**Kick-off: astronaut robot Bluetooth speaker with power bank**

Our gift and electronics shops want a desk speaker that people buy for its character: a small astronaut robot wearing headphones, with eyes that light up. It doesn't move. It plays music by Bluetooth, takes calls and tops up a phone. We plan 100,000 a year.

**Use**
- At least 4 W of sound, and 7 hours of play at moderate volume with no phone attached.
- Recharges from a 5 V micro-USB cable within 4 hours, and shows that it is charging.
- Gives a phone 5 V at 1 A through a USB-A socket.
- Also takes a microSD card (15 x 11 x 1 mm), a 3.5 mm audio cable and 3.5 mm headphones.
- Buttons for power, play and volume, worked with no more than 2.5 N.

**Size and stability**
- Within 180 mm high, 130 mm wide and 110 mm deep; at most 350 g.
- Stands on a surface that slopes 10°.

**Handling loads**
- 100 N down on the head.
- 100 N forward on the back of the head at mid-height, with the body held.
- 35 N from a plug pushed into an audio socket or the USB-A socket.

**Environment and rules**
- Indoors, 5 to 35 °C, dry.
- The battery must pass UN 38.3, so that we can ship by air.

**Cost**
- Aim for a factory cost of 9 dollars, packed, with the tooling paid off in the first year.
- A repairer must be able to change the battery with a screwdriver, without breaking anything.

Processes and suppliers are open. Please come back with a layout, the main load cases and a verdict on each target.

**Design reasoning**

Sizes are in mm. The face looks forward; left and right are the robot's own.

## What sets the design

- **Sound.** 4 W into 4 ohm peaks at √(2 × 4 × 4) = 5.7 V. One lithium cell gives 4.2 V at most, so the amplifier needs a boosted supply.
- **Energy.** Moderate play draws about 0.3 A. Seven hours need 0.3 × 7 = 2.1 Ah.
- **Neck.** The head's centre lies 46.7 above the neck's shoulder. The forward push gives 100 × 46.7 = 4,670 N mm there.
- **Cost.** At 100,000 a year moulds pay, but every slide and every extra board counts.

## Decisions

**1. The driver goes in the head and plays backward.** A driver in the belly would keep the weight low. But it is 53 across in a body 57 high, where the keys belong. A separate 0.45 litre box would need a body about 100 across (π × 50² × 57 = 0.45 l), before cell and boards. That fits the depth limit, but it leaves the head empty and the figure without a waist. The head, cut from an ellipsoid 110 wide and 106 high, already holds about that volume. The eyes take the face, so the sound leaves through 91 holes of 2.2 in a flat grille at the back. The price is weaker treble in front.

**2. A flat pouch cell stands behind the main board.** A round 18650 cell is 18.4 thick. Between the main board and the outlet board there are 19.4, which would leave 1.0 for its holder and insulation. It is also 65 long, so the body would have to grow and lift the driver. A 2,200 mAh pouch of 40 x 10 x 52 fits upright. It brings its own protection board, which UN 38.3 calls for in practice. Two cradle walls hold it between foam pads squeezed from 1.5 to 1.0. One wall and about 1.6 of air part it from the main board.

**3. The body parts on the plane of its arm ports.** A one-piece sleeve can't be moulded with a plain core: the belly is 65 across inside, the opening at the foot 53.1. Front and rear halves solve that. With the parting through all four arm ports, each half forms one side of every opening and the moulds need no slides. The ports then share one main board with a wing in each arm. Both choices serve the cost aim.

**4. The head's seam hides under the headphones.** The head also parts into front and rear. The headband covers the seam at the crown and the ears cover it at the sides; only the runs from the ears down to the neck show. A level seam at mid-height would cut through the visor, which is 90 wide and up to 54.5 high. The band and both ears stay on the front half, so the rear comes off without them.

**5. The head grips the neck without glue.** The body ends in a spigot 37 across, with a flange of 43 and two flats that stop turning. The floors of the head halves are wedges with 5° flanks, which the head's four screws draw into the groove under the flange. Glue would be cheaper, but would block access to the cell.
- The push loads the flange's rim with 4,670 / (π × 20²) = 3.7 N/mm at most.
- At a flat the flange overhangs 4.5 and is 2.4 thick at its root. With the load halfway out, 6 × 3.7 × 2.25 / 2.4² = 8.7 MPa, against about 40 for ABS.
- The head's floor sees about 14 MPa, an estimate still to be tested.

**6. Plug forces go into the shell.** The main board sits on two pins of the body rear; one runs in a slot, so the other takes an audio plug's push. It is 2.0 thick at its root, and the board bears 0.6 above that: 35 × 0.6 / (π × 2³ / 32) = 27 MPa, against about 40 for ABS. The post under the pin is 4.0 thick at its foot, and the board bears 5.0 above that: 35 × 5.0 / (π × 4.0³ / 32) = 28 MPa. A post of 3.1 would see 35 × 5.0 / (π × 3.1³ / 32) = 60 MPa. The friction of the four clamping screws would then have to carry part of the push, and friction fades as the plastic creeps. The thick post may leave a sink mark on the arm's back. The USB-A board hangs on two screws, 17.5 N each, which reach 6.8 into their bosses.

**7. Keys rest on their switches.** Each dome switch has 1.3 of travel and needs 1.6 N. The key holds it 0.5 pressed in, which takes up tolerances and stops buzzing, and 0.8 remains. Keys stand 0.8 proud, so a full press brings them about level with the belly.

**8. Light stays where it is wanted.** Translucent blue polycarbonate pipes carry the eyes' light about 15 forward through a black visor. A black mask keeps it out of the white shell. Each ear has a lens behind a grey metal disc with a lightning bolt cut out. One disc and one ear board fit either side, which saves a die and a board type.

**9. The charger gives the cell 0.8 A.** At full current the cell takes 2.2 / 0.8 = 2.75 hours, plus the final taper. At a cell voltage of 3.7 a linear charger would turn (5 − 3.7) × 0.8 = 1.04 W into heat. The board under it might run about 70 K above its surroundings: 105 °C in a room of 35 °C, beside a lithium cell. So the charger is a switching one, for the price of a coil and some board space. At about 90% efficiency it turns at most 4.2 × 0.8 × (1 / 0.9 − 1) = 0.37 W into heat, and the board reaches about 35 + 70 × 0.37 / 1.04 = 60 °C. More current would heat the board further.

**10. Leads are sized for the worst load.** Full sound with a phone charging draws about 3.3 A at 3.7 V and 4.0 A from a nearly empty cell. The cell is rated 4.4 A. Its plug has two 3 A contacts for each pole. Neck leads pass through a rubber grommet, and ear leads through closed holes, so none of these is pinched in a seam. Every lead has a plug on at least one end.

## Making it

- **Shells, headband, ears:** ABS, injection moulded and sprayed. Main walls are 2, which suits the mass limit after 100 g for driver and cell. Draft is 0.6 to 1° on most faces. The screw bosses behind face and belly are cored to the wall against sink marks.
- **Keys, base, eye mask, clamp ring, band insert:** ABS, moulded in colour, no paint.
- **Visor, eyes, ear lenses:** polycarbonate, moulded; the visor in a polished tool.
- **Ear discs:** aluminium 0.5, stamped and anodised.
- **Gasket, cell pads, grille cloth, foot pad:** die-cut.
- **Boards:** FR4, five designs, six pieces.
- **Bought:** driver, cell, switches, sockets, plugs, microphone, grommet, and 22 tapping screws of 2 mm in lengths of 8 and 16, which can't be confused.

## Putting it together

1. Solder and test all boards on the bench.
2. Drop the keys into the body front and screw the key board over them.
3. Screw the outlet board into the body rear. Slide in the base with the padded cell.
4. Plug the outlet lead into the main board and lay the board on its pins. Connect neck leads, keys and cell. Close the body with four screws.
5. Fit mask, eyes, visor and eye board to the head front, then headband, insert and ears, and plug in the ears' leads.
6. Fit cloth, driver with gasket, and clamp ring to the head rear.
7. Slide the head front into the neck's groove, plug in eye board and driver, and screw on the head rear.

To change the cell, take off the head, then the body front. The cell's plug is then open to hand, and main board and cradle lift out.

## Verdict on the brief

| Target | Verdict |
|---|---|
| 180 x 130 x 110 | Met: 160 x 118 x 96 |
| 350 g | Met: 310 g |
| 4 W | Driver and amplifier are rated 5 W; sound to be tested |
| Bluetooth, calls | Microphone is provided, audio chip planned but not drawn; to be tested |
| 7 hours | 2.2 / 0.3 = 7.3 hours on an estimated draw; to be tested, and above 2.2 / 7 = 0.31 A it needs a larger cell |
| Recharge in 4 hours, with a sign | 2.75 hours plus taper, to be tested; a red light is to show through a pinhole in each ear, but isn't drawn yet |
| Phone outlet, 5 V 1 A | Chip and socket are rated for it; to be tested |
| Card, audio cable, headphones | A socket for each, 11.2 x 1.1 inside for the card and 3.6 for the plugs; playing depends on the missing audio chip |
| Keys, 2.5 N | Switch 1.6 N; friction to be tested |
| 10° slope | Estimated to tip at about 15°; to be tested |
| 100 N down, 100 N forward | The forward push is worked at the flange; both to be tested |
| 35 N on plugs | Audio sockets: 27 MPa in the pin and 28 in its post, against about 40 for ABS; USB-A socket: 17.5 N on each screw; the post, the screws' hold and the solder joints to be tested |
| 5 to 35 °C | At 35 °C the board under the charger is estimated at 60 °C; to be tested, see below |
| UN 38.3 | To be tested |
| Battery change | Met: screws and plugs only |
| 9 dollars | Not costed: parts, work, packing and the moulds' share over 100,000 pieces must be summed before release; served by body moulds without slides, one board for the arm ports, and shared discs and ear boards |

Weak spots I don't accept:
- Warm rooms still need a test, because the board under the charger may reach 60 °C, and a lithium cell should not be charged above about 45 °C. The cell's thermistor lets the charger pause; if it has to, the charger must move away from the cell or give less current.
- The charger's chip and coil are drawn by type. Their make must be chosen before release, and must reach the 90% efficiency.
- The audio chip and the lights must be added to the boards, and the chip's pins and crystal load must be checked against its data sheet before release.
- With a phone charging, crests of a steady loud tone reach about 6.4 A, briefly above the plug's 6 A. The current must be measured; if it is confirmed, the amplifier must be limited while a phone charges.
- The arms' outer roots are sharp, and are where a fall could start a crack. Both body halves need a radius there.

Weak spots I accept:
- Full sound plus a phone empties the cell in 2.2 / 3.3 = 0.7 hours.
- The driver sits high, which costs stability.

design.py (build123d, millimetres) builds the pieces and their assembly, and ends with product, the parts list, where each made piece names the folder of its shop programs. Its other words: bodies: what moves as one, the first standing still; joins: how the copies of a body hold; joints: a tree, each at 0 in the pose drawn; stops: copies that meet at the end of a range; cables: drawn only; order: each copy with the way it comes from, and how far; show: about six seconds of the product at work; yearly: how many are made in a year; spec: the ratings, loads, sizes and flows of such a product. Part 1 of 2:

FILE: design.py
"""Astronaut robot speaker with power bank. The face looks along -y; its left ear and arm lie at +x."""
import functools
import math

from build123d import *


FRONT, REAR, LEFT, RIGHT = -1, 1, 1, -1
FAR = 80  # beyond every shell

# Mouldings
WALL, RIB = 2.0, 1.2
DRAFT = 1.0
SEAT_DRAFT = 5.0  # round the ears' seats, where it leads the ear in
RIB_DRAFT = 0.6  # on ribs, bosses, bores and level faces
SLOPE = math.tan(math.radians(RIB_DRAFT))
FIT, PLAY = 0.2, 0.15  # a side, between mouldings: where they slide or are long, and where they only locate
GLUE = 0.05
ROOT_R, GROOVE_R = 0.8, 0.5  # in hidden corners between walls, and in the neck's groove
SHUT_DRAFT = 5.0  # where the mould's halves shut on each other
GATE_ROOM = 0.6  # for a gate's mark, in a pocket or on a flat
LIP, LIP_HIGH = 0.92, 1.4  # stepped joint of the shell halves

# Bosses for 2 mm tapping screws
PILOT_D, SCREW_HOLE_D, BOSS_D = 1.6, 2.4, 4.0
WELL_D, WELL_TUBE_D, WELL_FLOOR = 4.3, 6.8, 2.0
SCREW_LONG = {"Inner": 8, "Shell": 8, "Eye": 16, "Body": 16}  # two lengths, which can't be mistaken for each other

# Leads, over their insulation
CELL_WIRE, POWER_WIRE, SIGNAL_WIRE = 1.5, 1.3, 0.8  # AWG 22, 24 and 28
LEAD_BEND = 3  # radius, in diameters

# Head, about its own centre. Its halves part under the headband and the ears
HEAD_Z, HEAD_WIDE, HEAD_DEEP, HEAD_HIGH = 104.0, 55.0, 50.0, 53.0  # its height above the desk, and its three radii
GRILLE_Y, GRILLE_T, GRILLE_HOLE_D, GRILLE_PITCH, GRILLE_RINGS = 46.0, 3.0, 2.2, 3.6, 5  # flat grille at the back
HEAD_SCREWS = [(x * 24, z * 35) for x in (-1, 1) for z in (-1, 1)]
HEAD_BOSS_Y = -16.0  # the rear's tubes reach this far forward, so that the front's bosses are short and hollow

# Visor and eyes
VISOR_HALF, VISOR_Z, VISOR_MID, VISOR_END = 45.0, 2.0, 54.5, 32.0
VISOR_CORNER, VISOR_T, VISOR_BED = 2.0, 1.5, 1.8
VISOR_BEVEL, VISOR_LAND = 30, 0.25  # under the skin its ends and their bed lean inward, so that neither has a feather edge
TAB_Y, TAB_X, TAB_WIDE, TAB_PLAY = -21.0, VISOR_HALF + 0.12, 4.5, 0.1  # the tip of a tab behind its right end, which takes the gate
EYE_X, EYE_Z, EYE_SPREAD, EYE_DROP, EYE_STROKE, EYE_PROUD = 21.0, 5.3, 7.2, 6.4, 3.6, 0.6
MASK_Y, MASK_DEEP, MASK_PLATE, MASK_SIZE, MASK_Z = -33.0, 6.0, 1.5, (66.0, 16.0), 2.0
EYE_FLANGE, EYE_SCREW_X = 1.0, 7.5

# Headphones
EAR_Z, EAR_R, EAR_SEAT_X, EAR_STEP_X, EAR_FACE_X = 1.2, 25.0, 47.0, 54.2, 59.0
EAR_RIM_R, EAR_FACETS = 24.4, 16
EAR_BOSS_X, EAR_BOSS_D, EAR_FLOOR, EAR_WINDOW_D = 52.2, 5.6, 1.6, 28.0
EAR_SCREWS = [(-5.0, z * 15.7) for z in (-1, 1)]  # y and z from the ear's axis, both in the head front
EAR_LEADS_Z, PEG_Z, PEG_D = -10.5, 17.5, 1.8  # from the ear's axis
EAR_HOLE, EAR_HOLE_D = (-10.0, -3.0), 5.4  # in the ear's seat, wide enough for the leads' plug
EAR_GATE_Y, EAR_GATE_POCKET_D = -23.7, 5.0  # on the front of the ear's rim, over a pocket in its seat
HOOD_HIGH = 1.3  # on the ear's step, where the headband goes in
PINHOLE_X, PINHOLE_D, PINHOLE_ANGLE = 51.2, 1.2, 28  # the charging light shows here
DISC_R, DISC_T, DISC_SUNK, LENS_T = 21.2, 0.5, 0.6, 1.2
BOLT_TIP, BOLT_BARB, BOLT_WAIST = (2.6, 11.8), (6.7, 0.9), (0.7, 0.9)
BAND_R, BAND_Z, BAND_WIDE, BAND_END_Z = 60.0, -4.0, 12.0, 24.7
CHANNEL_WIDE, CHANNEL_DEEP, INSERT_T = 8.4, 1.25, 1.0
BAND_LUG_X, BAND_LUG, BAND_LUG_PLAY = 22.0, (6.0, 2.0), 0.1  # two on the head front, in slots of the band
GATE_RELIEF = (8.0, 4.0)  # under the band's crown, over the head front's gate mark
GATE_FLAT, BAND_WAY = 0.3, 0.25  # the head rear's mark is sunk on a flat, and slides in under the band

# Driver, 53 mm, and its seat
DRIVER_D, DRIVER_RIM, DRIVER_DEEP, DRIVER_Y, CONE_TRAVEL = 53.0, 3.0, 24.0, 34.0, 1.0
SEAT_D, SEAT_WALL, CLAMP_R, CLAMP_T = 47.6, 1.3, 32.0, 2.4
CLAMP_SCREWS = [(CLAMP_R * math.sin(math.radians(a)), CLAMP_R * math.cos(math.radians(a))) for a in (0, 120, 240)]
GASKET_T, GASKET_FITTED, CLOTH_D, CLOTH_T = 2.0, 1.35, 40.0, 0.5

# Body, from the desk. It parts into front and rear halves on the plane of the ports
BELLY_R, BELLY_Z, FLANK_R, BODY_LOW, NECK_Z = 34.5, 24.5, 60.0, 0.4, 57.3
ARM_CENTRE, ARM_TILT, ARM_RADII, ARM_ROOT_X = (15.0, 39.4), 34, (44.0, 13.6, 16.9), 22.0
NECK_R, NECK_CONE = 25.2, 5  # the collar under the head; the slope of both flanks of the neck's groove
SPIGOT_R, SPIGOT_FLAT, FLANGE_R, FLANGE_Z, SPIGOT_TOP = 18.5, 17.0, 21.5, 60.0, 62.0  # all round, on both halves
GROMMET_X, GROMMET_BORE, GROMMET_WAIST, GROMMET_D, GROMMET_LIP = 4.0, 3.5, 6.4, 9.0, 1.5  # in the spigot's lid
BODY_SCREWS = [(x * 24, z) for x in (-1, 1) for z in (9, 45)]
BODY_BOSS_D, BODY_BORE_D, BODY_BORE_DEEP = 4.2, 2.2, 7.0  # their long bosses are cored in two steps
BASE_R, BASE_EDGE_R, BASE_LOW, BASE_TOP, GROOVE_Z, LEDGE_Z = 26.4, 27.9, 1.0, 3.4, 1.7, 4.6
BASE_KEY, PAD_R, CELL_SUNK = 3.0, 25.5, 0.8

# Ports
JACK_Z, JACK_X, JACK_HOLE_D = 21.5, 48.3, 5.4  # for 3.5 mm audio plugs; JACK_X is the socket's shoulder
JACK_BODY, JACK_NOSE = (12.0, 6.0, 5.2), (5.0, 4.5)  # the nose ends 0.1 beyond the arm's tip, so a plug seats fully
CHARGE_AT, CHARGE_WINDOW, CHARGE_SUNK, CHARGE_MOUTH = 61.5, (8.0, 3.0), 1.2, 3.45  # USB micro-B; degrees along the arm's ellipse
CHARGE_REBATE = (12.0, 1.6)  # width, and the wall left over the board's tab
CARD_AT, CARD_SLOT, CARD_SUNK, CARD_BODY = 68.0, (14.4, 2.2), 1.3, (14.0, 14.5, 1.8)  # microSD
OUTLET_WINDOW, OUTLET_BODY = (13.5, 6.1), (13.1, 5.7, 10.5)  # USB-A, in the back at the belly's height

KEY_D, KEY_PROUD, KEY_TRAVEL, KEY_PITCH, MODE_Z = 6.6, 0.8, 0.8, 10.0, 21.5
KEY_Z = {"plus": MODE_Z + KEY_PITCH, "mode": MODE_Z, "minus": MODE_Z - KEY_PITCH}
POWER_AT, POWER_SIZE, POWER_CORNER, POWER_POCKET = (16.1, 38.4), 8.6, 1.3, (5.2, 7.2, 0.3)  # the pocket runs out at the top
KEY_AT = {**{name: (0.0, z) for name, z in KEY_Z.items()}, "power": POWER_AT}
KEY_STOP_Y, KEY_FLANGE, KEY_WALL, KEY_LUG, STEM_D = -29.0, 1.0, 1.1, 1.8, 2.4
COLLAR_D, POWER_RELIEF, POWER_TONGUE = 8.9, 0.6, (7.0, 3.4)  # the power key's rim stands back from its stem; a tongue guides it
SWITCH_BODY, SWITCH_HIGH, SWITCH_TRAVEL, PLUNGER_D = (6.0, 5.9, 3.4), 5.0, 1.3, 3.0
SWITCH_PRELOAD = SWITCH_TRAVEL - KEY_TRAVEL  # takes up the tolerances, and keeps the keys from buzzing
MIC_Z, MIC_HOLE_D = 40.5, 1.0
MIC_BODY, MIC_BOOT, MIC_SQUEEZE, MIC_DUCT_D = (4.0, 1.5), (6.0, 3.4), 0.3, 1.8  # on the key board, against a duct in the belly

# Cell, 104050 pouch, and its cradle
CELL_SIZE, CELL_CORNER, CRADLE_HIGH = (40.0, 10.0, 52.0), 3.0, 27.0  # its height includes the protection board
CELL_CAP = (4.0, 4.0)  # thickness and height of the protection board in its tape
CELL_PAD, CELL_PAD_CORNER, CELL_PAD_Z = (28.0, 20.0), 2.0, 18.0
FOAM_T, FOAM_FITTED = 1.5, 1.0
CRADLE_WALL, CRADLE_AIR = 1.6, 1.6  # a wall and an air gap keep the main board's heat and solder joints from the pouch

# Boards, each with its underside on z = 0
BOARD_T, EYE_BOARD_T, EAR_BOARD_T, BOARD_HOLE_D, BOARD_CORNER = 1.2, 1.0, 0.8, 2.4, 1.0
MAIN_Y, KEY_BOARD_Y, OUTLET_BOARD_Y = 2.4, -16.5, 21.8
JACK_NOTCH = (JACK_X - JACK_BODY[0] - 0.8, JACK_BODY[1] / 2 + 0.1)
MAIN_HALF = [(27, 6.5), (30, 16), (36, 14.8), (44, 14.6), (47.5, 16.4), (47.5, JACK_Z - JACK_NOTCH[1]), (JACK_NOTCH[0], JACK_Z - JACK_NOTCH[1]),
             (JACK_NOTCH[0], JACK_Z + JACK_NOTCH[1]), (47.5, JACK_Z + JACK_NOTCH[1]), (47.5, 26.6), (45, 31), (42.8, 33.9), (34.7, 42.2), (27, 48.3)]
CHARGE_TAB = [(42.6, 35.4), (36.2, 42.0)]  # on the left wing's long slope
MAIN_PINS, MAIN_PIN_D = [(x * 41.5, 30.5) for x in (-1, 1)], 2.0
KEY_BOARD, KEY_SCREWS = (-12.0, 7.0, 21.0, 44.5), [(-8.5, 28), (8.5, 13), (16, 27.5)]
OUTLET_BOARD, OUTLET_SCREWS = (-17.0, 10.0, 17.0, 30.0), [(x * 11.2, BELLY_Z) for x in (-1, 1)]
EYE_BOARD_SKIRT = 8.0  # below the mask, for the sockets of the neck's and the driver's leads
EAR_BOARD_D = 44.0
AMPLIFIER_AT, OUTLET_CHIP_AT, CHIP_BODY = (-4.0, 20.0, 180), (-1.0, 14.6), (3.9, 4.9, 1.5)  # ESOP-8
CHARGER_AT, CHARGER_COIL_AT, CHARGER_COIL = (12.0, 13.0), (12.0, 19.0), (4.0, 4.0, 2.0)  # away from the amplifier's heat and the antenna
OUTLET_LEADS = [(15.0, 18.5), (15.0, 15.5)]
EAR_LEADS = [(0.0, EAR_LEADS_Z + z) for z in (2.0, 0.0, -2.0)]
EAR_BOARD_HOLES = [(way * y, z) for way in (1, -1) for y, z in EAR_SCREWS]  # a pair for each side

# Wire connectors, JST XH (XH-A with legs), PH and SH, side entry: pitch, the socket's and the plug's width beyond the outer pins, back, mouth, height, wall
SERIES = {"XH": (2.5, 5.9, 3.3, 1.7, 5.3, 6.0, 0.5), "XH-A": (2.5, 4.9, 3.3, 1.7, 5.3, 6.0, 0.5), "PH": (2.0, 5.9, 3.8, 1.6, 4.4, 5.5, 0.5), "SH": (1.0, 3.0, 1.9, 1.7, 2.6, 2.9, 0.4)}
PLUG_OUT = 2.0
KEY_LOOP_IN = 9.0  # the keys' leads hang this far inward of their socket, away from the antenna
# Each connector: board, series, ways, x, y, angle, and whether it sits on the underside
CONNECTORS = {
    "cell": ("main", "XH", 6, -10.0, 41.5, 0, False),
    "outlet": ("main", "XH-A", 2, -25.0, 22.5, 180, True),
    "neck": ("main", "PH", 5, 8.5, 39.0, 180, False),
    "keys": ("main", "SH", 4, 29.0, 32.2, 180, False),
    "key board": ("key", "SH", 4, 10.0, 37.0, 180, True),
    "eye board": ("eye", "PH", 5, 0.0, -10.5, 0, True),
    "driver": ("eye", "PH", 2, 14.0, -10.5, 0, True),
    "left ear": ("eye", "SH", 3, 22.0, 0.0, 90, True),
    "right ear": ("eye", "SH", 3, -22.0, 0.0, 270, True),
}
CONNECTOR_KINDS = {"Power": ("PH", 2), "Neck": ("PH", 5), "Cell": ("XH", 6), "Feed": ("XH-A", 2), "Light": ("SH", 3), "Key": ("SH", 4)}

# Sizes that follow
HEAD_LOW = NECK_Z - HEAD_Z
PINHOLE_Y = -EAR_R * math.sin(math.radians(PINHOLE_ANGLE))
EAR_SKIRT_X, EAR_PILOT_X = EAR_SEAT_X + FIT, EAR_SEAT_X - 1
EAR_FLOOR_X = EAR_BOSS_X + EAR_BOARD_T
EAR_POCKET_X = EAR_FLOOR_X + EAR_FLOOR
DISC_X = EAR_FACE_X - DISC_SUNK - DISC_T
SEAT_Y, CLAMP_Y = DRIVER_Y + GASKET_FITTED, DRIVER_Y - DRIVER_RIM
MAIN_TOP_Y, KEY_TOP_Y = MAIN_Y - BOARD_T, KEY_BOARD_Y - BOARD_T
STEM_Y = KEY_TOP_Y - SWITCH_HIGH + SWITCH_PRELOAD
POWER_RIM_Y = STEM_Y - POWER_RELIEF
POWER_STOP_Y = POWER_RIM_Y - KEY_FLANGE
MIC_DUCT_Y = KEY_TOP_Y - MIC_BOOT[1] + MIC_SQUEEZE
CELL_Y, CELL_LOW = MAIN_Y + CRADLE_AIR + CRADLE_WALL + FOAM_FITTED, BASE_TOP - CELL_SUNK
CELL_SHOULDER = CELL_LOW + CELL_SIZE[2] - CELL_CAP[1]
CRADLE_Y = {FRONT: CELL_Y - FOAM_FITTED, REAR: CELL_Y + CELL_SIZE[1] + FOAM_FITTED}  # the inner faces of its two walls
EYE_BOARD_Y = MASK_Y + MASK_DEEP + EYE_BOARD_T


# ---------------------------------------------------------------- shared forms

def across(y):
    """The plane at y, seen from the front: its x is x, its y is z."""
    return Plane.XZ.offset(-y)


def post(at, y0, y1, d, draft=RIB_DRAFT):
    """A round post or core pin along y: d across at its tip y0, growing toward its root y1."""
    grown = d / 2 + abs(y1 - y0) * math.tan(math.radians(draft))
    plane = Plane((at[0], y0, at[1]), x_dir=(1, 0, 1), z_dir=(0, y1 - y0, 0))
    return Solid.make_cone(d / 2, grown, abs(y1 - y0), plane) if draft else Solid.make_cylinder(d / 2, abs(y1 - y0), plane)


def side_post(side, at, x0, x1, d, draft=RIB_DRAFT):
    """The same along x, on the left or right side; at is (y, z)."""
    plane = Plane((side * x0, *at), z_dir=(side * (x1 - x0), 0, 0))
    grown = d / 2 + abs(x1 - x0) * math.tan(math.radians(draft))
    return Solid.make_cone(d / 2, grown, abs(x1 - x0), plane) if draft else Solid.make_cylinder(d / 2, abs(x1 - x0), plane)


def drafted(outline, y0, y1, grow=0.0, draft=RIB_DRAFT):
    """outline(grow) at y0, widening by the draft toward y1."""
    more = abs(y1 - y0) * math.tan(math.radians(draft))
    return Solid.make_loft([across(y) * outline(g).face().outer_wire() for y, g in ((y0, grow), (y1, grow + more))], ruled=True)


def oblong(at, wide, high, corner=0.0, angle=0.0):
    """The outline of a rib, window or pad, for drafted()."""
    def outline(grow):
        with BuildSketch() as sketch:
            with Locations(at):
                if corner:
                    RectangleRounded(wide + 2 * grow, high + 2 * grow, corner + grow, rotation=angle)
                else:
                    Rectangle(wide + 2 * grow, high + 2 * grow, rotation=angle)
        return sketch.sketch
    return outline


def storey(low, high, side):
    """All between two heights on one side of the parting; both level faces have draft."""
    with BuildPart() as part:
        with BuildSketch(Plane.YZ):
            with BuildLine():
                Polyline((0, low), (side * FAR, low + FAR * SLOPE), (side * FAR, high - FAR * SLOPE), (0, high), close=True)
            make_face()
        extrude(amount=FAR, both=True)
    return part.part


def turned(*points):
    """A closed profile of (r, z), revolved about z."""
    with BuildPart() as part:
        with BuildSketch(Plane.YZ):
            with BuildLine():
                Polyline(*points, close=True)
            make_face()
        revolve(axis=Axis.Z)
    return part.part


def ellipsoid(x, y, z, turn):
    """A ball stretched to three radii; turn puts its poles and seam out of sight."""
    return (turn * Solid.make_sphere(1)).transform_geometry(Matrix([[x, 0, 0, 0], [0, y, 0, 0], [0, 0, z, 0], [0, 0, 0, 1]]))


def neck_core(play, low, high):
    """The spigot's waist: round, with a flat in front and behind that keeps the head from turning."""
    with BuildPart() as part:
        with BuildSketch(Plane.XY.offset(low)):
            Circle(SPIGOT_R + play)
            Rectangle(FAR, 2 * (SPIGOT_FLAT + play), mode=Mode.INTERSECT)
        extrude(amount=high - low)
    return part.part


def waist_edges(part, play, low, high):
    """The edges that run round the spigot's waist, or round a hole or core so much larger, between two heights."""
    def round_waist(edge):
        at = edge @ 0.5
        return low < at.Z < high and abs((edge % 0.5).Z) < 0.5 and abs(max(math.hypot(at.X, at.Y) - SPIGOT_R, abs(at.Y) - SPIGOT_FLAT) - play) < 0.01
    return part.edges().filter_by(round_waist)


def groove_height(r, share=0.0):
    """The neck's groove at radius r, from its lower flank, the shoulder (share 0), to its upper flank, the flange (share 1)."""
    slope = math.tan(math.radians(NECK_CONE))
    return (1 - share) * (NECK_Z + (NECK_R - r) * slope) + share * (FLANGE_Z - (FLANGE_R - r) * slope)


def groove_flank(share, out, to):
    """All within the radius out between a flank of the neck's groove and the height to."""
    r = SPIGOT_FLAT - WALL - 1
    return turned((0, to), (out, to), (out, groove_height(out, share)), (r, groove_height(r, share)), (0, groove_height(r, share)))


def pilot(at, mouth_y, floor_y):
    """The cored hole for a tapping screw."""
    return post(at, mouth_y, floor_y, PILOT_D + 0.06, -RIB_DRAFT)


def cored(at, mouth_y, side, inside):
    """A pilot that runs on to the wall, so that its boss leaves no sink in the skin."""
    return pilot(at, mouth_y, side * HEAD_DEEP) & inside


def screw_well(at, seat_y):
    """The counterbore of a shell screw, open to the back."""
    return post(at, seat_y, FAR, WELL_D)


# ---------------------------------------------------------------- head

@functools.cache
def skull(inset=0.0):
    return ellipsoid(HEAD_WIDE - inset, HEAD_DEEP - inset, HEAD_HIGH - inset, Rot(0, 90, 0))


def visor_outline(grow):
    half, end, mid = VISOR_HALF + grow, VISOR_END / 2 + 0.6 * grow, VISOR_MID / 2 + grow
    with BuildSketch() as sketch:
        with BuildLine():
            for way in (1, -1):
                ThreePointArc((-half, VISOR_Z + way * end), (0, VISOR_Z + way * mid), (half, VISOR_Z + way * end))
                Line((way * half, VISOR_Z - end), (way * half, VISOR_Z + end))
        make_face()
        fillet(sketch.vertices(), VISOR_CORNER + grow)
    return sketch.sketch


def visor_prism(grow):
    """The visor's outline along y, with draft."""
    return drafted(visor_outline, -10, -HEAD_DEEP - 5, grow - 17 * SLOPE)


def visor_bevel(side, x, land=0.0):
    """The cone that leans an end of the visor or of its bed; at x it lies so far under the skin."""
    share = math.sqrt(1 - (x / HEAD_WIDE) ** 2)
    with BuildPart() as part:
        for along in (-3, 1):
            grow = along / math.tan(math.radians(VISOR_BEVEL)) - land
            with BuildSketch(Plane.YZ.offset(side * (x + along))):
                Ellipse(HEAD_DEEP * share + grow, HEAD_HIGH * share + grow)
        loft(ruled=True)
    return part.part


def visor_tab(grow=0.0, draft=-RIB_DRAFT, behind=0.0):
    """The visor's tab or, grown, its pocket; draft is that of its outer face."""
    long = 10
    with BuildPart() as part:
        for along in (0, long):
            inner, outer, half = (along * math.tan(math.radians(angle)) + grow for angle in (RIB_DRAFT, draft, SHUT_DRAFT))
            with BuildSketch(across(TAB_Y + behind - along)):
                with Locations((RIGHT * (TAB_X + outer), VISOR_Z)):
                    Rectangle(VISOR_T + inner + outer, TAB_WIDE + 2 * half, align=(Align.MIN, Align.CENTER))
        loft(ruled=True)
    return part.part


def tab_pocket(grow=0.0):
    """In the visor's bed, with room for the gate's mark behind the tab."""
    return visor_tab(TAB_PLAY + grow, RIB_DRAFT, GATE_ROOM + grow)


def chevron(side, x=EYE_X):
    """The outline of an eye."""
    def outline(grow):
        with BuildSketch() as sketch:
            for way in (-1, 1):
                with Locations((side * x + way * EYE_SPREAD / 2, EYE_Z - EYE_DROP / 2)):
                    SlotCenterToCenter(math.hypot(EYE_SPREAD, EYE_DROP), EYE_STROKE + 2 * grow, rotation=-way * math.degrees(math.atan2(EYE_DROP, EYE_SPREAD)))
            fillet(sketch.vertices().sort_by_distance((side * x, EYE_Z - EYE_STROKE))[0], 1.6 - grow)
        return sketch.sketch
    return outline


def eye_pipe(side, grow):
    """An eye's light pipe, from before the visor back to its flange."""
    return drafted(chevron(side), -HEAD_DEEP - 1, MASK_Y + MASK_PLATE, grow - 0.05)


def ear_recess(side):
    return side_post(side, (0, EAR_Z), EAR_SEAT_X, FAR, 2 * (EAR_R + FIT), SEAT_DRAFT)


@functools.cache
def head_form(inset, side):
    """Half of the head's skin, or of a skin so far inside it."""
    with BuildPart() as part:
        add(skull(inset))
        add(storey(-FAR, FAR, side), mode=Mode.INTERSECT)
        floor = Pos(0, 0, -HEAD_Z) * groove_flank(inset / WALL, HEAD_WIDE, 0)  # a wedge that fills the neck's groove
        if inset == WALL:  # beside the flange it is cored to the wall
            floor -= [drafted(oblong((s * (FLANGE_R + 0.6 + 20), HEAD_LOW + WALL - 0.2 + 20), 40, 40), -side, side * FAR, 0, -RIB_DRAFT) for s in (LEFT, RIGHT)]
        add(floor, mode=Mode.SUBTRACT)
        if side == REAR:
            split(bisect_by=across(GRILLE_Y - inset), keep=Keep.TOP)
        if inset:  # behind the ears' seats
            x = EAR_SEAT_X - inset
            with BuildSketch():
                with BuildLine():
                    Polyline((-x, 0), (x, 0), (x - FAR * SLOPE, side * FAR), (FAR * SLOPE - x, side * FAR), close=True)
                make_face()
            extrude(amount=FAR, both=True, mode=Mode.INTERSECT)
        if inset and side == FRONT:  # behind the visor's bed
            add(visor_prism(inset) - skull(VISOR_T + GLUE + inset * VISOR_BED / WALL), mode=Mode.SUBTRACT)
    return part.part


def neck_hole():
    return Pos(0, 0, -HEAD_Z) * neck_core(FIT, NECK_Z - 30, SPIGOT_TOP)


def ear_hole(side):
    """A closed hole in the ear's seat, so that no lead lies in the seam."""
    return side_post(side, (EAR_HOLE[0], EAR_Z + EAR_HOLE[1]), EAR_SEAT_X - WALL - 0.5, EAR_SEAT_X, EAR_HOLE_D, DRAFT)


def ear_gate_pocket(side):
    """In the ear's seat, under the gate's mark on the ear's rim."""
    floor = EAR_SKIRT_X - GATE_ROOM
    pocket = side_post(side, (EAR_GATE_Y, EAR_Z), floor, EAR_SKIRT_X, EAR_GATE_POCKET_D, SEAT_DRAFT)
    return pocket & side_post(side, (0, EAR_Z), floor, EAR_SKIRT_X, 2 * EAR_R, SEAT_DRAFT)


def band_lugs(play=0.0):
    """Two upright prisms on the parting: the lugs under the headband or, with play, its slots."""
    long, wide = BAND_LUG
    with BuildPart() as part:
        with BuildSketch(Plane.XY.offset(HEAD_HIGH)):
            with Locations([(s * BAND_LUG_X, -wide / 2) for s in (LEFT, RIGHT)]):
                Rectangle(long + 2 * play, wide + 2 * play)
        extrude(amount=-8)
    return part.part


def head_lip(inset, inner):
    """The rim's inner part, round the head except at the neck."""
    with BuildSketch() as sketch:
        for i, mode in ((inset, Mode.ADD), (inner, Mode.SUBTRACT)):
            with BuildSketch(mode=mode):
                Ellipse(HEAD_WIDE - i, HEAD_HIGH - i)
                Rectangle(2 * (EAR_SEAT_X - i), 2 * FAR, mode=Mode.INTERSECT)
        with Locations((0, HEAD_LOW + 5 + WALL - inner)):
            Rectangle(2 * FAR, FAR, align=(Align.CENTER, Align.MAX), mode=Mode.SUBTRACT)
    return sketch.sketch


def head_shell(side):
    """What both halves share: wall, lip, ear seats and the hole for the neck."""
    with BuildPart() as part:
        add(head_form(0, side))
        add(head_form(WALL, side), mode=Mode.SUBTRACT)
        with BuildSketch(Plane.XZ):
            add(head_lip(WALL - LIP, WALL) if side == REAR else head_lip(WALL - LIP - PLAY, WALL + 1))
        if side == REAR:
            extrude(amount=LIP_HIGH)
        else:
            extrude(amount=LIP_HIGH + PLAY, mode=Mode.SUBTRACT)
        add([ear_recess(LEFT), ear_recess(RIGHT), neck_hole()], mode=Mode.SUBTRACT)
        fillet(waist_edges(part, FIT, HEAD_LOW, HEAD_LOW + 2 * WALL), GROOVE_R)
    return part.part


def head_rib(at, y, side):
    """Ties a screw boss to the wall."""
    out = Vector(*at).normalized()
    middle = Vector(*at) + out * 5.5
    return drafted(oblong((middle.X, middle.Y), 9, RIB - 0.2, angle=math.degrees(math.atan2(out.Y, out.X))), y, side * 40)


@functools.cache
def make_head_front():
    eye_screws = [(s * EYE_SCREW_X, MASK_Z) for s in (LEFT, RIGHT)]
    with BuildPart() as inner:
        for at in HEAD_SCREWS:
            add([post(at, HEAD_BOSS_Y, -40, BOSS_D), head_rib(at, HEAD_BOSS_Y - 1.5, FRONT)])
        add([post(at, MASK_Y, -HEAD_DEEP, BOSS_D + 0.2) for at in eye_screws])
        add(tab_pocket(RIB))
        add(head_form(WALL / 2, FRONT), mode=Mode.INTERSECT)
    with BuildPart() as lugs:
        add(band_lugs())
        add(post((0, BAND_Z), -BAND_WIDE, 1, 2 * (BAND_R - CHANNEL_DEEP - PLAY), 0), mode=Mode.INTERSECT)
        chamfer(lugs.faces().filter_by(GeomType.CYLINDER).edges().group_by(Axis.Y)[0], 0.4)
        add(skull(0.5), mode=Mode.SUBTRACT)
    with BuildPart() as part:
        add(head_shell(FRONT))
        bed = visor_prism(FIT) - skull(VISOR_T + GLUE) - [visor_bevel(s, VISOR_HALF + PLAY) for s in (LEFT, RIGHT)]
        add([bed, *[cut(s) for cut in (ear_hole, ear_gate_pocket) for s in (LEFT, RIGHT)]], mode=Mode.SUBTRACT)
        for s, y, z in [(s, y, z) for s in (LEFT, RIGHT) for y, z in EAR_SCREWS]:
            add(side_post(s, (y, EAR_Z + z), EAR_BOSS_X, EAR_SEAT_X, EAR_BOSS_D, DRAFT))
            add(side_post(s, (y, EAR_Z + z), EAR_PILOT_X, EAR_BOSS_X, PILOT_D - 0.06), mode=Mode.SUBTRACT)
        add([inner.part, lugs.part])
        add([tab_pocket(), *[eye_pipe(s, FIT) for s in (LEFT, RIGHT)]], mode=Mode.SUBTRACT)
        add([cored(at, HEAD_BOSS_Y, FRONT, skull(WALL - 0.3)) for at in HEAD_SCREWS], mode=Mode.SUBTRACT)
        add([cored(at, MASK_Y, FRONT, skull(VISOR_T + VISOR_BED - 0.1)) for at in eye_screws], mode=Mode.SUBTRACT)
    return part.part


@functools.cache
def make_head_rear():
    with BuildPart() as inner:
        for at in HEAD_SCREWS:
            add([post(at, HEAD_BOSS_Y, 40, WELL_TUBE_D - 0.2), head_rib(at, 4, REAR)])
        for bore, wall, y in ((SEAT_D, SEAT_WALL, SEAT_Y), (DRIVER_D + 0.4, RIB, CLAMP_Y + 0.8)):
            add(post((0, 0), y, HEAD_DEEP, bore + 2 * wall, DRAFT) - post((0, 0), y, HEAD_DEEP, bore, -DRAFT))
        add([post(at, CLAMP_Y, HEAD_DEEP, BOSS_D + 0.3) for at in CLAMP_SCREWS])
        add(post((0, 0), GRILLE_Y - GRILLE_T, GRILLE_Y, CLOTH_D + 1, 45))
        with BuildPart(mode=Mode.INTERSECT):
            add(head_form(WALL / 2, REAR))
            add([post(at, HEAD_BOSS_Y - 1, 1, WELL_TUBE_D + 2, 0) for at in HEAD_SCREWS])
    with BuildPart() as part:
        add(head_shell(REAR))
        split(bisect_by=Plane((0, 0, HEAD_HIGH - GATE_FLAT), z_dir=(0, SLOPE, 1)), keep=Keep.BOTTOM)
        add(inner.part)
        with BuildSketch(across(GRILLE_Y)):
            Circle(GRILLE_HOLE_D / 2)
            for ring in range(1, GRILLE_RINGS + 1):
                with PolarLocations(ring * GRILLE_PITCH, 6 * ring, 90):
                    Circle(GRILLE_HOLE_D / 2)
        extrude(amount=GRILLE_T, mode=Mode.SUBTRACT)
        for at in HEAD_SCREWS:
            add([screw_well(at, HEAD_BOSS_Y + WELL_FLOOR), post(at, HEAD_BOSS_Y, HEAD_BOSS_Y + WELL_FLOOR, SCREW_HOLE_D, 0)], mode=Mode.SUBTRACT)
        add([pilot(at, CLAMP_Y, CLAMP_Y + 6.6) for at in CLAMP_SCREWS], mode=Mode.SUBTRACT)
    return part.part


@functools.cache
def make_visor():
    with BuildPart() as part:
        add(visor_prism(0))
        add(skull(VISOR_T), mode=Mode.SUBTRACT)
        add([visor_bevel(s, VISOR_HALF, VISOR_LAND) for s in (LEFT, RIGHT)], mode=Mode.SUBTRACT)
        add(visor_tab())
        add(skull(0), mode=Mode.INTERSECT)
        add([eye_pipe(s, PLAY) for s in (LEFT, RIGHT)], mode=Mode.SUBTRACT)
    return part.part


@functools.cache
def make_eye_left():
    back = MASK_Y + MASK_PLATE
    with BuildPart() as part:
        add(eye_pipe(LEFT, 0))
        add(skull(-EYE_PROUD), mode=Mode.INTERSECT)
        fillet(part.faces().sort_by(Axis.Y)[0].edges(), EYE_PROUD)
        with BuildSketch(across(back)):  # flange
            add(chevron(LEFT)(EYE_FLANGE))
        extrude(amount=-EYE_FLANGE)
        for way in (-1, 1):  # feet, on which the board presses
            add(post((EYE_X + way * (EYE_SPREAD + 1), EYE_Z - EYE_DROP - 1), MASK_Y + MASK_DEEP, back + EYE_FLANGE, 1.8, DRAFT))
    return part.part


def make_eye_right():
    with BuildPart() as part:
        add(make_eye_left())
        mirror(about=Plane.YZ, mode=Mode.REPLACE)
    return part.part


def mask_outline(grow):
    return oblong((0, MASK_Z), *MASK_SIZE, 3.0)(grow)


def mask_openings():
    return [hole for s in (LEFT, RIGHT) for hole in (post((s * EYE_SCREW_X, MASK_Z), MASK_Y, MASK_Y + MASK_DEEP, SCREW_HOLE_D), eye_pipe(s, FIT))]


@functools.cache
def make_eye_mask():  # keeps the light from the white shell
    back = MASK_Y + MASK_DEEP
    with BuildPart() as part:
        add(drafted(mask_outline, back, MASK_Y, 0, -DRAFT))
        add(drafted(mask_outline, back, MASK_Y + MASK_PLATE, -RIB, -DRAFT), mode=Mode.SUBTRACT)
        add([post((s * EYE_SCREW_X, MASK_Z), back, MASK_Y + MASK_PLATE, BOSS_D + 0.6, DRAFT) for s in (LEFT, RIGHT)])
        add(mask_openings(), mode=Mode.SUBTRACT)
    return part.part


# ---------------------------------------------------------------- headphones

def band_arch(outer, inner, wide):
    """An arch over the head between two radii."""
    with BuildPart() as part:
        with BuildSketch(Plane.XZ):
            with Locations((0, BAND_Z)):
                Circle(outer)
                Circle(inner, mode=Mode.SUBTRACT)
        extrude(amount=wide / 2, both=True)
        split(bisect_by=Plane.XY.offset(BAND_END_Z))
    return part.part


def band_reliefs():
    """Under the band: room for the gate marks, a straight way for the head rear to slide out, and the slots for the lugs."""
    long, wide = GATE_RELIEF
    with BuildPart() as way:
        with BuildSketch(across(-PLAY)):
            Ellipse(HEAD_WIDE + PLAY, HEAD_HIGH + BAND_WAY)
        extrude(amount=-FAR)
    return [Pos(-long / 2, -wide / 2, HEAD_HIGH + GATE_ROOM - 2) * Solid.make_box(long, wide, 2), way.part, *band_lugs(BAND_LUG_PLAY).solids()]


@functools.cache
def make_headband():
    with BuildPart() as part:
        with BuildSketch(Plane.YZ):
            with Locations((0, BAND_END_Z)):
                Trapezoid(BAND_WIDE, 40, 90 - RIB_DRAFT, align=(Align.CENTER, Align.MIN))
        extrude(amount=FAR, both=True)
        add(band_arch(BAND_R, HEAD_HIGH - 5, 2 * BAND_WIDE), mode=Mode.INTERSECT)
        add([skull(-GLUE), *band_reliefs()], mode=Mode.SUBTRACT)
        add(band_arch(BAND_R + 1, BAND_R - CHANNEL_DEEP, CHANNEL_WIDE), mode=Mode.SUBTRACT)
    return part.part


def make_band_insert():
    inner = BAND_R - CHANNEL_DEEP + GLUE
    with BuildPart() as part:
        add(band_arch(inner + INSERT_T, inner, CHANNEL_WIDE - 2 * PLAY))
    return part.part


def beside(x):
    """The plane at x on the left ear's axis: its x is y, its y is z."""
    return Plane((x, 0, EAR_Z), x_dir=(0, 1, 0), z_dir=(1, 0, 0))


def pinhole(side):
    """The charging light's hole in an ear. It is cored upright."""
    return Solid.make_cylinder(PINHOLE_D / 2, FAR, Plane((side * PINHOLE_X, PINHOLE_Y, EAR_Z + EAR_R - 6.5)))


@functools.cache
def make_ear_left():
    axis = (0, EAR_Z)
    with BuildPart() as part:
        add(side_post(LEFT, axis, EAR_SKIRT_X, EAR_STEP_X, 2 * EAR_R, -RIB_DRAFT))
        fillet(part.edges().group_by(Axis.X)[-1], 0.4)
        with BuildSketch(beside(EAR_STEP_X)):  # the hood over the headband's end
            with Locations((0, EAR_R + HOOD_HIGH)):
                Rectangle(BAND_WIDE, 4, align=(Align.CENTER, Align.MAX))
        extrude(amount=-4)
        with BuildSketch(beside(EAR_STEP_X)):
            RegularPolygon(EAR_RIM_R, EAR_FACETS)
        extrude(amount=EAR_FACE_X - EAR_STEP_X, taper=RIB_DRAFT)
        add(side_post(LEFT, axis, EAR_POCKET_X, EAR_FACE_X, 2 * (DISC_R + PLAY), DRAFT), mode=Mode.SUBTRACT)
        chamfer(part.edges().filter_by(GeomType.CIRCLE).sort_by(Axis.X)[-1], 0.5)
        # inside
        with BuildPart(mode=Mode.SUBTRACT) as hollow:
            add(side_post(LEFT, axis, EAR_FLOOR_X, EAR_SKIRT_X, 2 * (EAR_R - WALL - 0.1), RIB_DRAFT))
            fillet(hollow.edges().sort_by(Axis.X)[-1], ROOT_R)
        with BuildSketch(beside(EAR_FLOOR_X)):
            Circle(EAR_WINDOW_D / 2)
            with Locations(*EAR_SCREWS):
                Circle(SCREW_HOLE_D / 2)
            with Locations((0, PEG_Z)):
                Circle(PEG_D / 2 + PLAY)
        extrude(amount=EAR_FLOOR, mode=Mode.SUBTRACT)
        add([band_notch(LEFT), pinhole(LEFT)], mode=Mode.SUBTRACT)
    return part.part


def band_notch(side):
    """The headband's end passes under the ear's rim here."""
    with BuildPart() as part:
        with BuildSketch(Plane.XZ):
            with Locations((0, BAND_Z)):
                Circle(BAND_R + PLAY)
            with Locations((side * EAR_FLOOR_X, EAR_Z + DISC_R)):
                Rectangle(10, 10, align=(Align.MAX if side == LEFT else Align.MIN, Align.MIN), mode=Mode.INTERSECT)
        extrude(amount=BAND_WIDE / 2 + PLAY, both=True)
    return part.part


def make_ear_right():
    with BuildPart() as part:
        add(make_ear_left())
        mirror(about=Plane.YZ, mode=Mode.REPLACE)
    return part.part


BOLT_CORNERS = [(way * x, way * y) for way in (1, -1) for x, y in (BOLT_TIP, (-BOLT_BARB[0], -BOLT_BARB[1]), (-BOLT_WAIST[0], -BOLT_WAIST[1]))]
BOLT_ROUND = 0.35


def bolt(grow):
    with BuildSketch() as sketch:
        with BuildLine():
            Polyline(*BOLT_CORNERS, close=True)
        make_face()
        fillet(sketch.vertices(), BOLT_ROUND)
        if grow:
            offset(amount=grow)
    return sketch.sketch


def lens_cup(inset):
    """The lens's outside, or a form so far inside it; a flat at the bottom sinks the gate's mark."""
    with BuildPart() as part:
        add(side_post(LEFT, (0, EAR_Z), EAR_POCKET_X, DISC_X - GLUE - inset, 2 * (DISC_R - inset), -DRAFT))
        split(bisect_by=Plane((EAR_POCKET_X, 0, EAR_Z - DISC_R + GATE_ROOM + inset), z_dir=(-math.tan(math.radians(DRAFT)), 0, 1)))
    return part.part


@functools.cache
def make_ear_lens_left():
    top = DISC_X - GLUE
    with BuildPart() as part:
        add(lens_cup(0))  # hidden by the disc
        add(lens_cup(LENS_T), mode=Mode.SUBTRACT)
        add(side_post(LEFT, (0, EAR_Z + PEG_Z), EAR_FLOOR_X + 0.3, top - LENS_T, PEG_D - 0.05))
        with BuildSketch(beside(top)):
            add(bolt(-PLAY))
        extrude(amount=DISC_T + GLUE)
    return part.part


def make_ear_lens_right():
    with BuildPart() as part:
        add(make_ear_lens_left())
        mirror(about=Plane.YZ, mode=Mode.REPLACE)
    return part.part


def make_ear_disc():
    with BuildPart() as part:
        with BuildSketch():
            Circle(DISC_R)
            add(bolt(0), mode=Mode.SUBTRACT)
        extrude(amount=DISC_T)
    return part.part


# ---------------------------------------------------------------- driver's mounting

def make_clamp_ring():
    bore, rim = SEAT_D / 2 + 0.6, DRIVER_D / 2 + 2
    with BuildPart() as part:
        with BuildSketch() as plate:
            Circle(rim)
            with PolarLocations(CLAMP_R - 3, 3, 90):
                SlotCenterToCenter(6, 9.6)
            Circle(bore, mode=Mode.SUBTRACT)
            fillet([v for v in plate.vertices() if abs(math.hypot(v.X, v.Y) - rim) < 0.01 and abs(v.Y) > 1], 2)
            with Locations(*CLAMP_SCREWS):
                Circle(SCREW_HOLE_D / 2, mode=Mode.SUBTRACT)
        extrude(amount=CLAMP_T)
        add(turned((bore + 1.3, CLAMP_T), (bore + 2.7, CLAMP_T), (bore + 2.6, CLAMP_T + 2.5), (bore + 1.4, CLAMP_T + 2.5)))
    return part.part


GASKET_RADII = (DRIVER_D / 2 - 0.1, DRIVER_D / 2 - 3.2)


def make_driver_gasket():
    with BuildPart() as part:
        with BuildSketch():
            Circle(GASKET_RADII[0])
            Circle(GASKET_RADII[1], mode=Mode.SUBTRACT)
        extrude(amount=GASKET_T)
    return part.part


def make_grille_cloth():
    with BuildPart() as part:
        with BuildSketch():
            Circle(CLOTH_D / 2)
        extrude(amount=CLOTH_T)
    return part.part


# ---------------------------------------------------------------- body

def flank(z, inset=0.0):
    """The barrel's radius and height at z."""
    return BELLY_R - FLANK_R + math.sqrt((FLANK_R - inset) ** 2 - (z - BELLY_Z) ** 2), z


@functools.cache
def barrel(inset):
    with BuildPart() as part:
        with BuildSketch(Plane((0, 0, 0), x_dir=(-0.6, 0.8, 0), z_dir=(0.8, 0.6, 0))):
            with BuildLine():
                ThreePointArc(flank(-2, inset), flank(BELLY_Z, inset), flank(60, inset))
                Polyline(flank(60, inset), (0, 60), (0, -2), flank(-2, inset))
            make_face()
        revolve(axis=Axis.Z)
    return part.part


@functools.cache
def arm(inset):
    """The left arm: the nose of a tilted ellipsoid."""
    egg = ellipsoid(*(r - inset for r in ARM_RADII), Rot(90, 0, 180))
    with BuildPart() as part:
        add(Pos(ARM_CENTRE[0], 0, ARM_CENTRE[1]) * Rot(0, ARM_TILT, 0) * egg)
        split(bisect_by=Plane.YZ.offset(ARM_ROOT_X - inset))
    return part.part


@functools.cache
def body_form(inset, side):
    """Half of the body's skin with its arms and neck, or of a skin so far inside it."""
    with BuildPart() as part:
        add([barrel(inset), arm(inset), arm(inset).mirror(Plane.YZ)])
        if not inset:
            add(turned((0, NECK_Z - 3), (NECK_R, NECK_Z - 3), (NECK_R, FLANGE_Z), (0, FLANGE_Z)))
        add(Pos(0, 0, -inset) * groove_flank(0, FAR, -10), mode=Mode.INTERSECT)
        add(neck_core(-inset, NECK_Z - 6, SPIGOT_TOP + 1))  # the spigot and its flange
        if not inset:
            add(groove_flank(1, FLANGE_R, SPIGOT_TOP + 1))
        add(storey(LEDGE_Z if inset else BODY_LOW, SPIGOT_TOP - inset, side), mode=Mode.INTERSECT)
        if not inset:
            fillet(waist_edges(part, 0, NECK_Z, FLANGE_Z), GROOVE_R)
        if inset == WALL:  # under the spigot's lid, under the shoulder and on the ledge
            curves = part.edges().filter_by(GeomType.LINE, reverse=True)
            shoulder = curves.filter_by_position(Axis.Z, NECK_Z - WALL, groove_height(FLANGE_R) - WALL)
            ledge = curves.filter_by_position(Axis.Z, LEDGE_Z, LEDGE_Z + 1)
            fillet([*waist_edges(part, -WALL, FLANGE_Z - 1, SPIGOT_TOP), *shoulder, *ledge], WALL / 2)
    return part.part


def base_edge(play):
    """The base's tapered edge as (r, z); with play, the groove that holds it. The body stands on its upper flank."""
    low = GROOVE_Z if play else GROOVE_Z + FIT
    return [(BASE_R + play, low), (BASE_EDGE_R + play, low + 0.25), (BASE_EDGE_R + play, BASE_TOP - 0.25), (BASE_R + play, BASE_TOP)]


def port(side, angle, sunk=0.0):
    """A place on an arm's upper side, as x, z and the direction of its normal in degrees from +x."""
    t, tilt = math.radians(angle), math.radians(ARM_TILT)
    u, w = ARM_RADII[0] * math.cos(t), ARM_RADII[2] * math.sin(t)
    out = math.atan2(w / ARM_RADII[2] ** 2, u / ARM_RADII[0] ** 2) - tilt
    x = ARM_CENTRE[0] + u * math.cos(tilt) + w * math.sin(tilt) - sunk * math.cos(out)
    z = ARM_CENTRE[1] - u * math.sin(tilt) + w * math.cos(tilt) - sunk * math.sin(out)
    return side * x, z, math.degrees(out) if side == LEFT else 180 - math.degrees(out)


def body_openings():
    """Ports, the grommet's hole in the spigot and the groove for the base; all lie on the parting."""
    with BuildPart() as part:
        add([side_post(s, (0, JACK_Z), JACK_X - 2, FAR, JACK_HOLE_D, 0) for s in (LEFT, RIGHT)])
        for side, angle, size, y in ((LEFT, CHARGE_AT, CHARGE_WINDOW, 0), (RIGHT, CARD_AT, CARD_SLOT, MAIN_TOP_Y - CARD_BODY[2] / 2)):
            x, z, out = port(side, angle, 3.5)
            way = Vector(1, 0, 0).rotate(Axis.Y, -out)
            with BuildSketch(Plane((x, y, z), x_dir=(0, 1, 0), z_dir=way)):
                RectangleRounded(size[1], size[0], 0.4)
            extrude(amount=FAR)
        with Locations((GROMMET_X, 0, SPIGOT_TOP - WALL / 2)):
            Cylinder(GROMMET_WAIST / 2 - 0.1, 2 * WALL)
        add(turned((0, -30), (BASE_R + PLAY, -30), *base_edge(PLAY), (BASE_R + PLAY, LEDGE_Z + 1), (0, LEDGE_Z + 1)))
    return part.part


def body_lip(inset, inner, short):
    """The rim's inner part, down both flanks and round the arms, broken at the ports."""
    with BuildSketch() as sketch:
        for i, mode in ((inset, Mode.ADD), (inner, Mode.SUBTRACT)):
            with BuildSketch(mode=mode):
                with Locations((BELLY_R - FLANK_R, BELLY_Z)):
                    Circle(FLANK_R - i)
                with Locations(ARM_CENTRE):
                    Ellipse(ARM_RADII[0] - i, ARM_RADII[2] - i, rotation=-ARM_TILT)
        with Locations((ARM_ROOT_X, 30)):
            Rectangle(FAR, 46 - 2 * short, align=(Align.MIN, Align.CENTER), mode=Mode.INTERSECT)
        with Locations(port(LEFT, CARD_AT - 1)[:2]):
            Circle(9 + short, mode=Mode.SUBTRACT)
        with Locations((JACK_X + 2, JACK_Z)):
            Circle(4.5 + short, mode=Mode.SUBTRACT)
        mirror(about=Plane.YZ)
    return sketch.sketch


def body_shell(side):
    """What both halves share: wall, ports and lip."""
    with BuildPart() as part:
        add(body_form(0, side))
        add([body_form(WALL, side), body_openings()], mode=Mode.SUBTRACT)
        with BuildSketch(Plane.XZ):
            add(body_lip(WALL - LIP, WALL, 0.3) if side == REAR else body_lip(WALL - LIP - PLAY, WALL + 1, 0))
        if side == REAR:
            extrude(amount=LIP_HIGH)
        else:
            extrude(amount=LIP_HIGH + PLAY, mode=Mode.SUBTRACT)
    return part.part


def power_outline(grow):
    return oblong(POWER_AT, POWER_SIZE, POWER_SIZE, POWER_CORNER)(grow)


def front_openings():
    """Holes for the keys and the microphone, and the microphone's duct."""
    holes = [post((0, z), -BELLY_R - 2, KEY_STOP_Y + 1, KEY_D + 2 * FIT - 0.04) for z in KEY_Z.values()]
    holes.append(drafted(power_outline, -BELLY_R - 2, -18, FIT - 0.08))
    return holes + [post((0, MIC_Z), -BELLY_R - 2, MIC_DUCT_Y, MIC_HOLE_D, 0), post((0, MIC_Z), WALL - 0.6 - flank(MIC_Z)[0], MIC_DUCT_Y, MIC_DUCT_D)]


def power_guide():
    """The power key's collar, whose inner half stops the flange, and two ribs that bear on the key's tongue."""
    x, z = POWER_AT
    with BuildPart() as part:
        add(drafted(power_outline, POWER_RIM_Y + KEY_TRAVEL, -BELLY_R, FIT + RIB - 0.1))
        with BuildSketch(across(POWER_STOP_Y)):
            with Locations((x + FIT, z)):
                Rectangle(FAR, FAR, align=(Align.MAX, Align.CENTER))
        extrude(amount=-FAR, mode=Mode.SUBTRACT)
        for way in (-1, 1):
            rib = oblong((x - POWER_SIZE / 2 - KEY_FLANGE - FIT - 1.55, z + way * (POWER_TONGUE[0] / 2 - 1)), 3.0, RIB - 0.2)
            add(drafted(rib, POWER_RIM_Y + POWER_TONGUE[1] + KEY_TRAVEL, -BELLY_R))
    return part.part

@functools.cache
def make_body_front():
    inside, step = barrel(WALL - 0.3), MAIN_TOP_Y - BODY_BORE_DEEP
    with BuildPart() as inner:
        add([post(at, MAIN_TOP_Y, -BELLY_R, BODY_BOSS_D) for at in BODY_SCREWS])
        add([post(at, KEY_TOP_Y, -BELLY_R, BOSS_D) for at in KEY_SCREWS])
        add([post((0, z), KEY_STOP_Y, -BELLY_R, COLLAR_D) for z in KEY_Z.values()])
        add(post((0, MIC_Z), MIC_DUCT_Y, -BELLY_R, BOSS_D))
        add(power_guide())
        with BuildPart(mode=Mode.INTERSECT):
            add(body_form(WALL / 2, FRONT))
            add([post(at, MAIN_Y, -1, WELL_TUBE_D, 0) for at in BODY_SCREWS])
    with BuildPart() as part:
        add(body_shell(FRONT))
        add(inner.part)
        add(front_openings(), mode=Mode.SUBTRACT)
        with BuildSketch(across(KEY_STOP_Y)):  # keyways
            with Locations([(0, z) for z in KEY_Z.values()]):
                Rectangle(COLLAR_D + 1, RIB + 2 * FIT)
        extrude(amount=KEY_LUG + FIT, mode=Mode.SUBTRACT)
        for at in BODY_SCREWS:
            add([post(at, step, MAIN_TOP_Y, BODY_BORE_D), cored(at, step, FRONT, inside)], mode=Mode.SUBTRACT)
        add([cored(at, KEY_TOP_Y, FRONT, inside) for at in KEY_SCREWS], mode=Mode.SUBTRACT)
    return part.part


def outlet_window():
    return drafted(oblong((0, BELLY_Z), *OUTLET_WINDOW, 0.4), BELLY_R + 2, BELLY_R - 4, -0.02)


def charge_rebate():
    """Takes the board's tab, which brings the charge socket near the skin."""
    wide, wall = CHARGE_REBATE
    x, z, out = port(LEFT, CHARGE_AT, wall + 1)
    return drafted(oblong((x, z), 2, wide, angle=out), MAIN_Y + FIT, 0)


def base_notch():
    """Takes the base's key."""
    return drafted(oblong((0, BASE_TOP + 1), BASE_KEY + 2 * PLAY, 3), BASE_EDGE_R + PLAY, BASE_R - 2)


@functools.cache
def make_body_rear():
    outlet_top = OUTLET_BOARD_Y + BOARD_T
    with BuildPart() as inner:
        add([post(at, MAIN_Y, BELLY_R, WELL_TUBE_D) for at in BODY_SCREWS])
        add([post(at, outlet_top, BELLY_R, BOSS_D + 0.2) for at in OUTLET_SCREWS])
        add([post(at, MAIN_Y, BELLY_R, BOSS_D - 0.1) for at in MAIN_PINS])  # 4.0 at the foot, for an audio plug's push
        for s in (LEFT, RIGHT):  # stops behind the cell's upper half, which leave it room to swell, and over its shoulder
            add(drafted(oblong((s * 9, CELL_SHOULDER - 4), RIB - 0.1, 12), CRADLE_Y[REAR], BELLY_R))
            add(drafted(oblong((s * 9, CELL_SHOULDER + 0.3 + 3), RIB - 0.1, 6), CELL_Y + CELL_SIZE[1] - 2.5, BELLY_R))
        add(body_form(WALL / 2, REAR), mode=Mode.INTERSECT)
    with BuildPart() as part:
        add(body_shell(REAR))
        add(inner.part)
        add([post(at, MAIN_TOP_Y - 0.8, MAIN_Y, MAIN_PIN_D - 0.1, 1.5) for at in MAIN_PINS])
        add(outlet_window(), mode=Mode.SUBTRACT)
        for at in BODY_SCREWS:
            add([screw_well(at, MAIN_Y + WELL_FLOOR), post(at, MAIN_Y, MAIN_Y + WELL_FLOOR, SCREW_HOLE_D, 0)], mode=Mode.SUBTRACT)
        add([cored(at, outlet_top, REAR, barrel(WALL - 0.3)) for at in OUTLET_SCREWS], mode=Mode.SUBTRACT)
        add([base_notch(), charge_rebate()], mode=Mode.SUBTRACT)
    return part.part


@functools.cache
def make_base():
    with BuildPart() as part:
        add(turned((0, BASE_LOW), (BASE_R, BASE_LOW), *base_edge(0), (0, BASE_TOP)))
        split(bisect_by=across(GATE_ROOM - BASE_EDGE_R), keep=Keep.BOTTOM)  # a flat sinks the gate's mark
        with BuildSketch(Plane.XY.offset(BASE_TOP)):  # the cradle's two walls
            with Locations([(0, y + side * (CRADLE_WALL / 2 - 0.05)) for side, y in CRADLE_Y.items()]):
                Rectangle(CELL_PAD[0] + 3, CRADLE_WALL + 0.2)
        extrude(amount=CRADLE_HIGH, taper=RIB_DRAFT)
        roots = part.edges().filter_by(Axis.X).filter_by_position(Axis.Z, BASE_TOP - 0.1, BASE_TOP + 0.1).sort_by(Axis.Y)
        fillet([roots[0], roots[-1]], ROOT_R)
        with BuildPart(mode=Mode.SUBTRACT) as pocket:  # the cell's; its rounded edge runs up into both walls
            with BuildSketch(Plane.XY.offset(CELL_LOW)):
                with Locations((0, CELL_Y + CELL_SIZE[1] / 2)):
                    RectangleRounded(CELL_SIZE[0] + 2 * ROOT_R + 0.1, CELL_SIZE[1] + 2 * ROOT_R + 0.1, CELL_CORNER + ROOT_R)
            extrude(amount=2 * CELL_SUNK)
            fillet(pocket.edges().group_by(Axis.Z)[0], ROOT_R)
        with BuildSketch(Plane.XY.offset(CELL_LOW)):  # cheeks beside the cell
            with Locations([(s * (CELL_SIZE[0] / 2 + 0.3 + RIB / 2), CELL_Y + CELL_SIZE[1] / 2) for s in (LEFT, RIGHT)]):
                Rectangle(RIB, 6)
        extrude(amount=BODY_SCREWS[0][1] - WELL_TUBE_D / 2 - CELL_LOW - 0.4)
        with BuildSketch(Plane.XY.offset(BASE_TOP)):  # buttresses
            with Locations([(s * 10, CRADLE_Y[REAR] + 1) for s in (LEFT, RIGHT)]):
                Rectangle(RIB, 4.5, align=(Align.CENTER, Align.MIN))
        extrude(amount=5, taper=DRAFT)
        with BuildSketch(Plane.XY.offset(BASE_TOP - 0.4)):  # key
            with Locations((0, BASE_EDGE_R - 0.1)):
                Rectangle(BASE_KEY, 2.5, align=(Align.CENTER, Align.MAX))
        extrude(amount=1.6)
    return part.part


def make_foot_pad():
    with BuildPart() as part:
        with BuildSketch():
            Circle(PAD_R)
        extrude(amount=BASE_LOW)
    return part.part


def make_cell_pad():
    with BuildPart() as part:
        with BuildSketch():
            RectangleRounded(*CELL_PAD, CELL_PAD_CORNER)
        extrude(amount=FOAM_T)
    return part.part


# ---------------------------------------------------------------- keys, each about its own axis

def key_place(name):
    return Pos(KEY_AT[name][0], 0, KEY_AT[name][1])


def key_floor(name):
    """Where a round key's hollow ends, behind its face."""
    return WALL - 0.2 - KEY_PROUD - flank(KEY_Z[name])[0]


def round_key(name):
    """Its face follows the belly."""
    back, floor = KEY_STOP_Y + KEY_FLANGE, key_floor(name)
    with BuildPart() as part:
        add(post((0, 0), -BELLY_R - 2, KEY_STOP_Y, KEY_D - 0.04))
        add(key_place(name).inverse() * barrel(-KEY_PROUD), mode=Mode.INTERSECT)
        fillet(part.faces().sort_by(Axis.Y)[0].edges(), 0.3)
        add(post((0, 0), KEY_STOP_Y, back, KEY_D + 2 * KEY_FLANGE, 0))
        with BuildSketch(across(KEY_STOP_Y)):
            Rectangle(KEY_D + 2 * KEY_FLANGE - 0.4, RIB)
        extrude(amount=KEY_LUG)
        add(post((0, 0), back, floor, KEY_D - 2 * KEY_WALL + 0.3, -RIB_DRAFT), mode=Mode.SUBTRACT)
        add(post((0, 0), STEM_Y, floor, STEM_D))
    return part.part


def make_plus_key():
    return round_key("plus")


def make_mode_key():
    return round_key("mode")


def make_minus_key():
    return round_key("minus")


def chest(inset):
    """The body's skin, or one so far inside it, about the power key's axis."""
    return key_place("power").inverse() * barrel(inset)


def power_hollow(grow):
    square = oblong((0, 0), POWER_SIZE, POWER_SIZE, POWER_CORNER)
    return drafted(square, POWER_RIM_Y, -BELLY_R, grow - KEY_WALL, -RIB_DRAFT) & chest(WALL - 0.4 - KEY_PROUD - grow)


def make_power_key():
    square = oblong((0, 0), POWER_SIZE, POWER_SIZE, POWER_CORNER)
    with BuildPart() as part:
        add(drafted(square, -BELLY_R - 2, POWER_RIM_Y, -0.08))
        add(chest(-KEY_PROUD), mode=Mode.INTERSECT)
        fillet(part.faces().sort_by(SortBy.AREA).filter_by(GeomType.REVOLUTION)[-1].edges(), 0.3)
        wide, high, deep = POWER_POCKET
        add(drafted(oblong((0, POWER_SIZE / 2), wide, 2 * high, 0.6), STEM_Y, -BELLY_R - 2) - chest(deep - KEY_PROUD), mode=Mode.SUBTRACT)
        with BuildSketch(across(POWER_RIM_Y)):  # flange round the inner half, tongue, core and stem
            add(square(KEY_FLANGE))
            Rectangle(FAR, FAR, align=(Align.MAX, Align.CENTER), mode=Mode.INTERSECT)
        extrude(amount=KEY_FLANGE)
        tongue = oblong((0.55 - POWER_SIZE / 2 - KEY_FLANGE, 0), 1.0, POWER_TONGUE[0])
        add(drafted(tongue, POWER_RIM_Y + POWER_TONGUE[1], POWER_RIM_Y))
        add(power_hollow(0), mode=Mode.SUBTRACT)
        add(post((0, 0), STEM_Y, -BELLY_R, STEM_D) & chest(0.2))
    return part.part
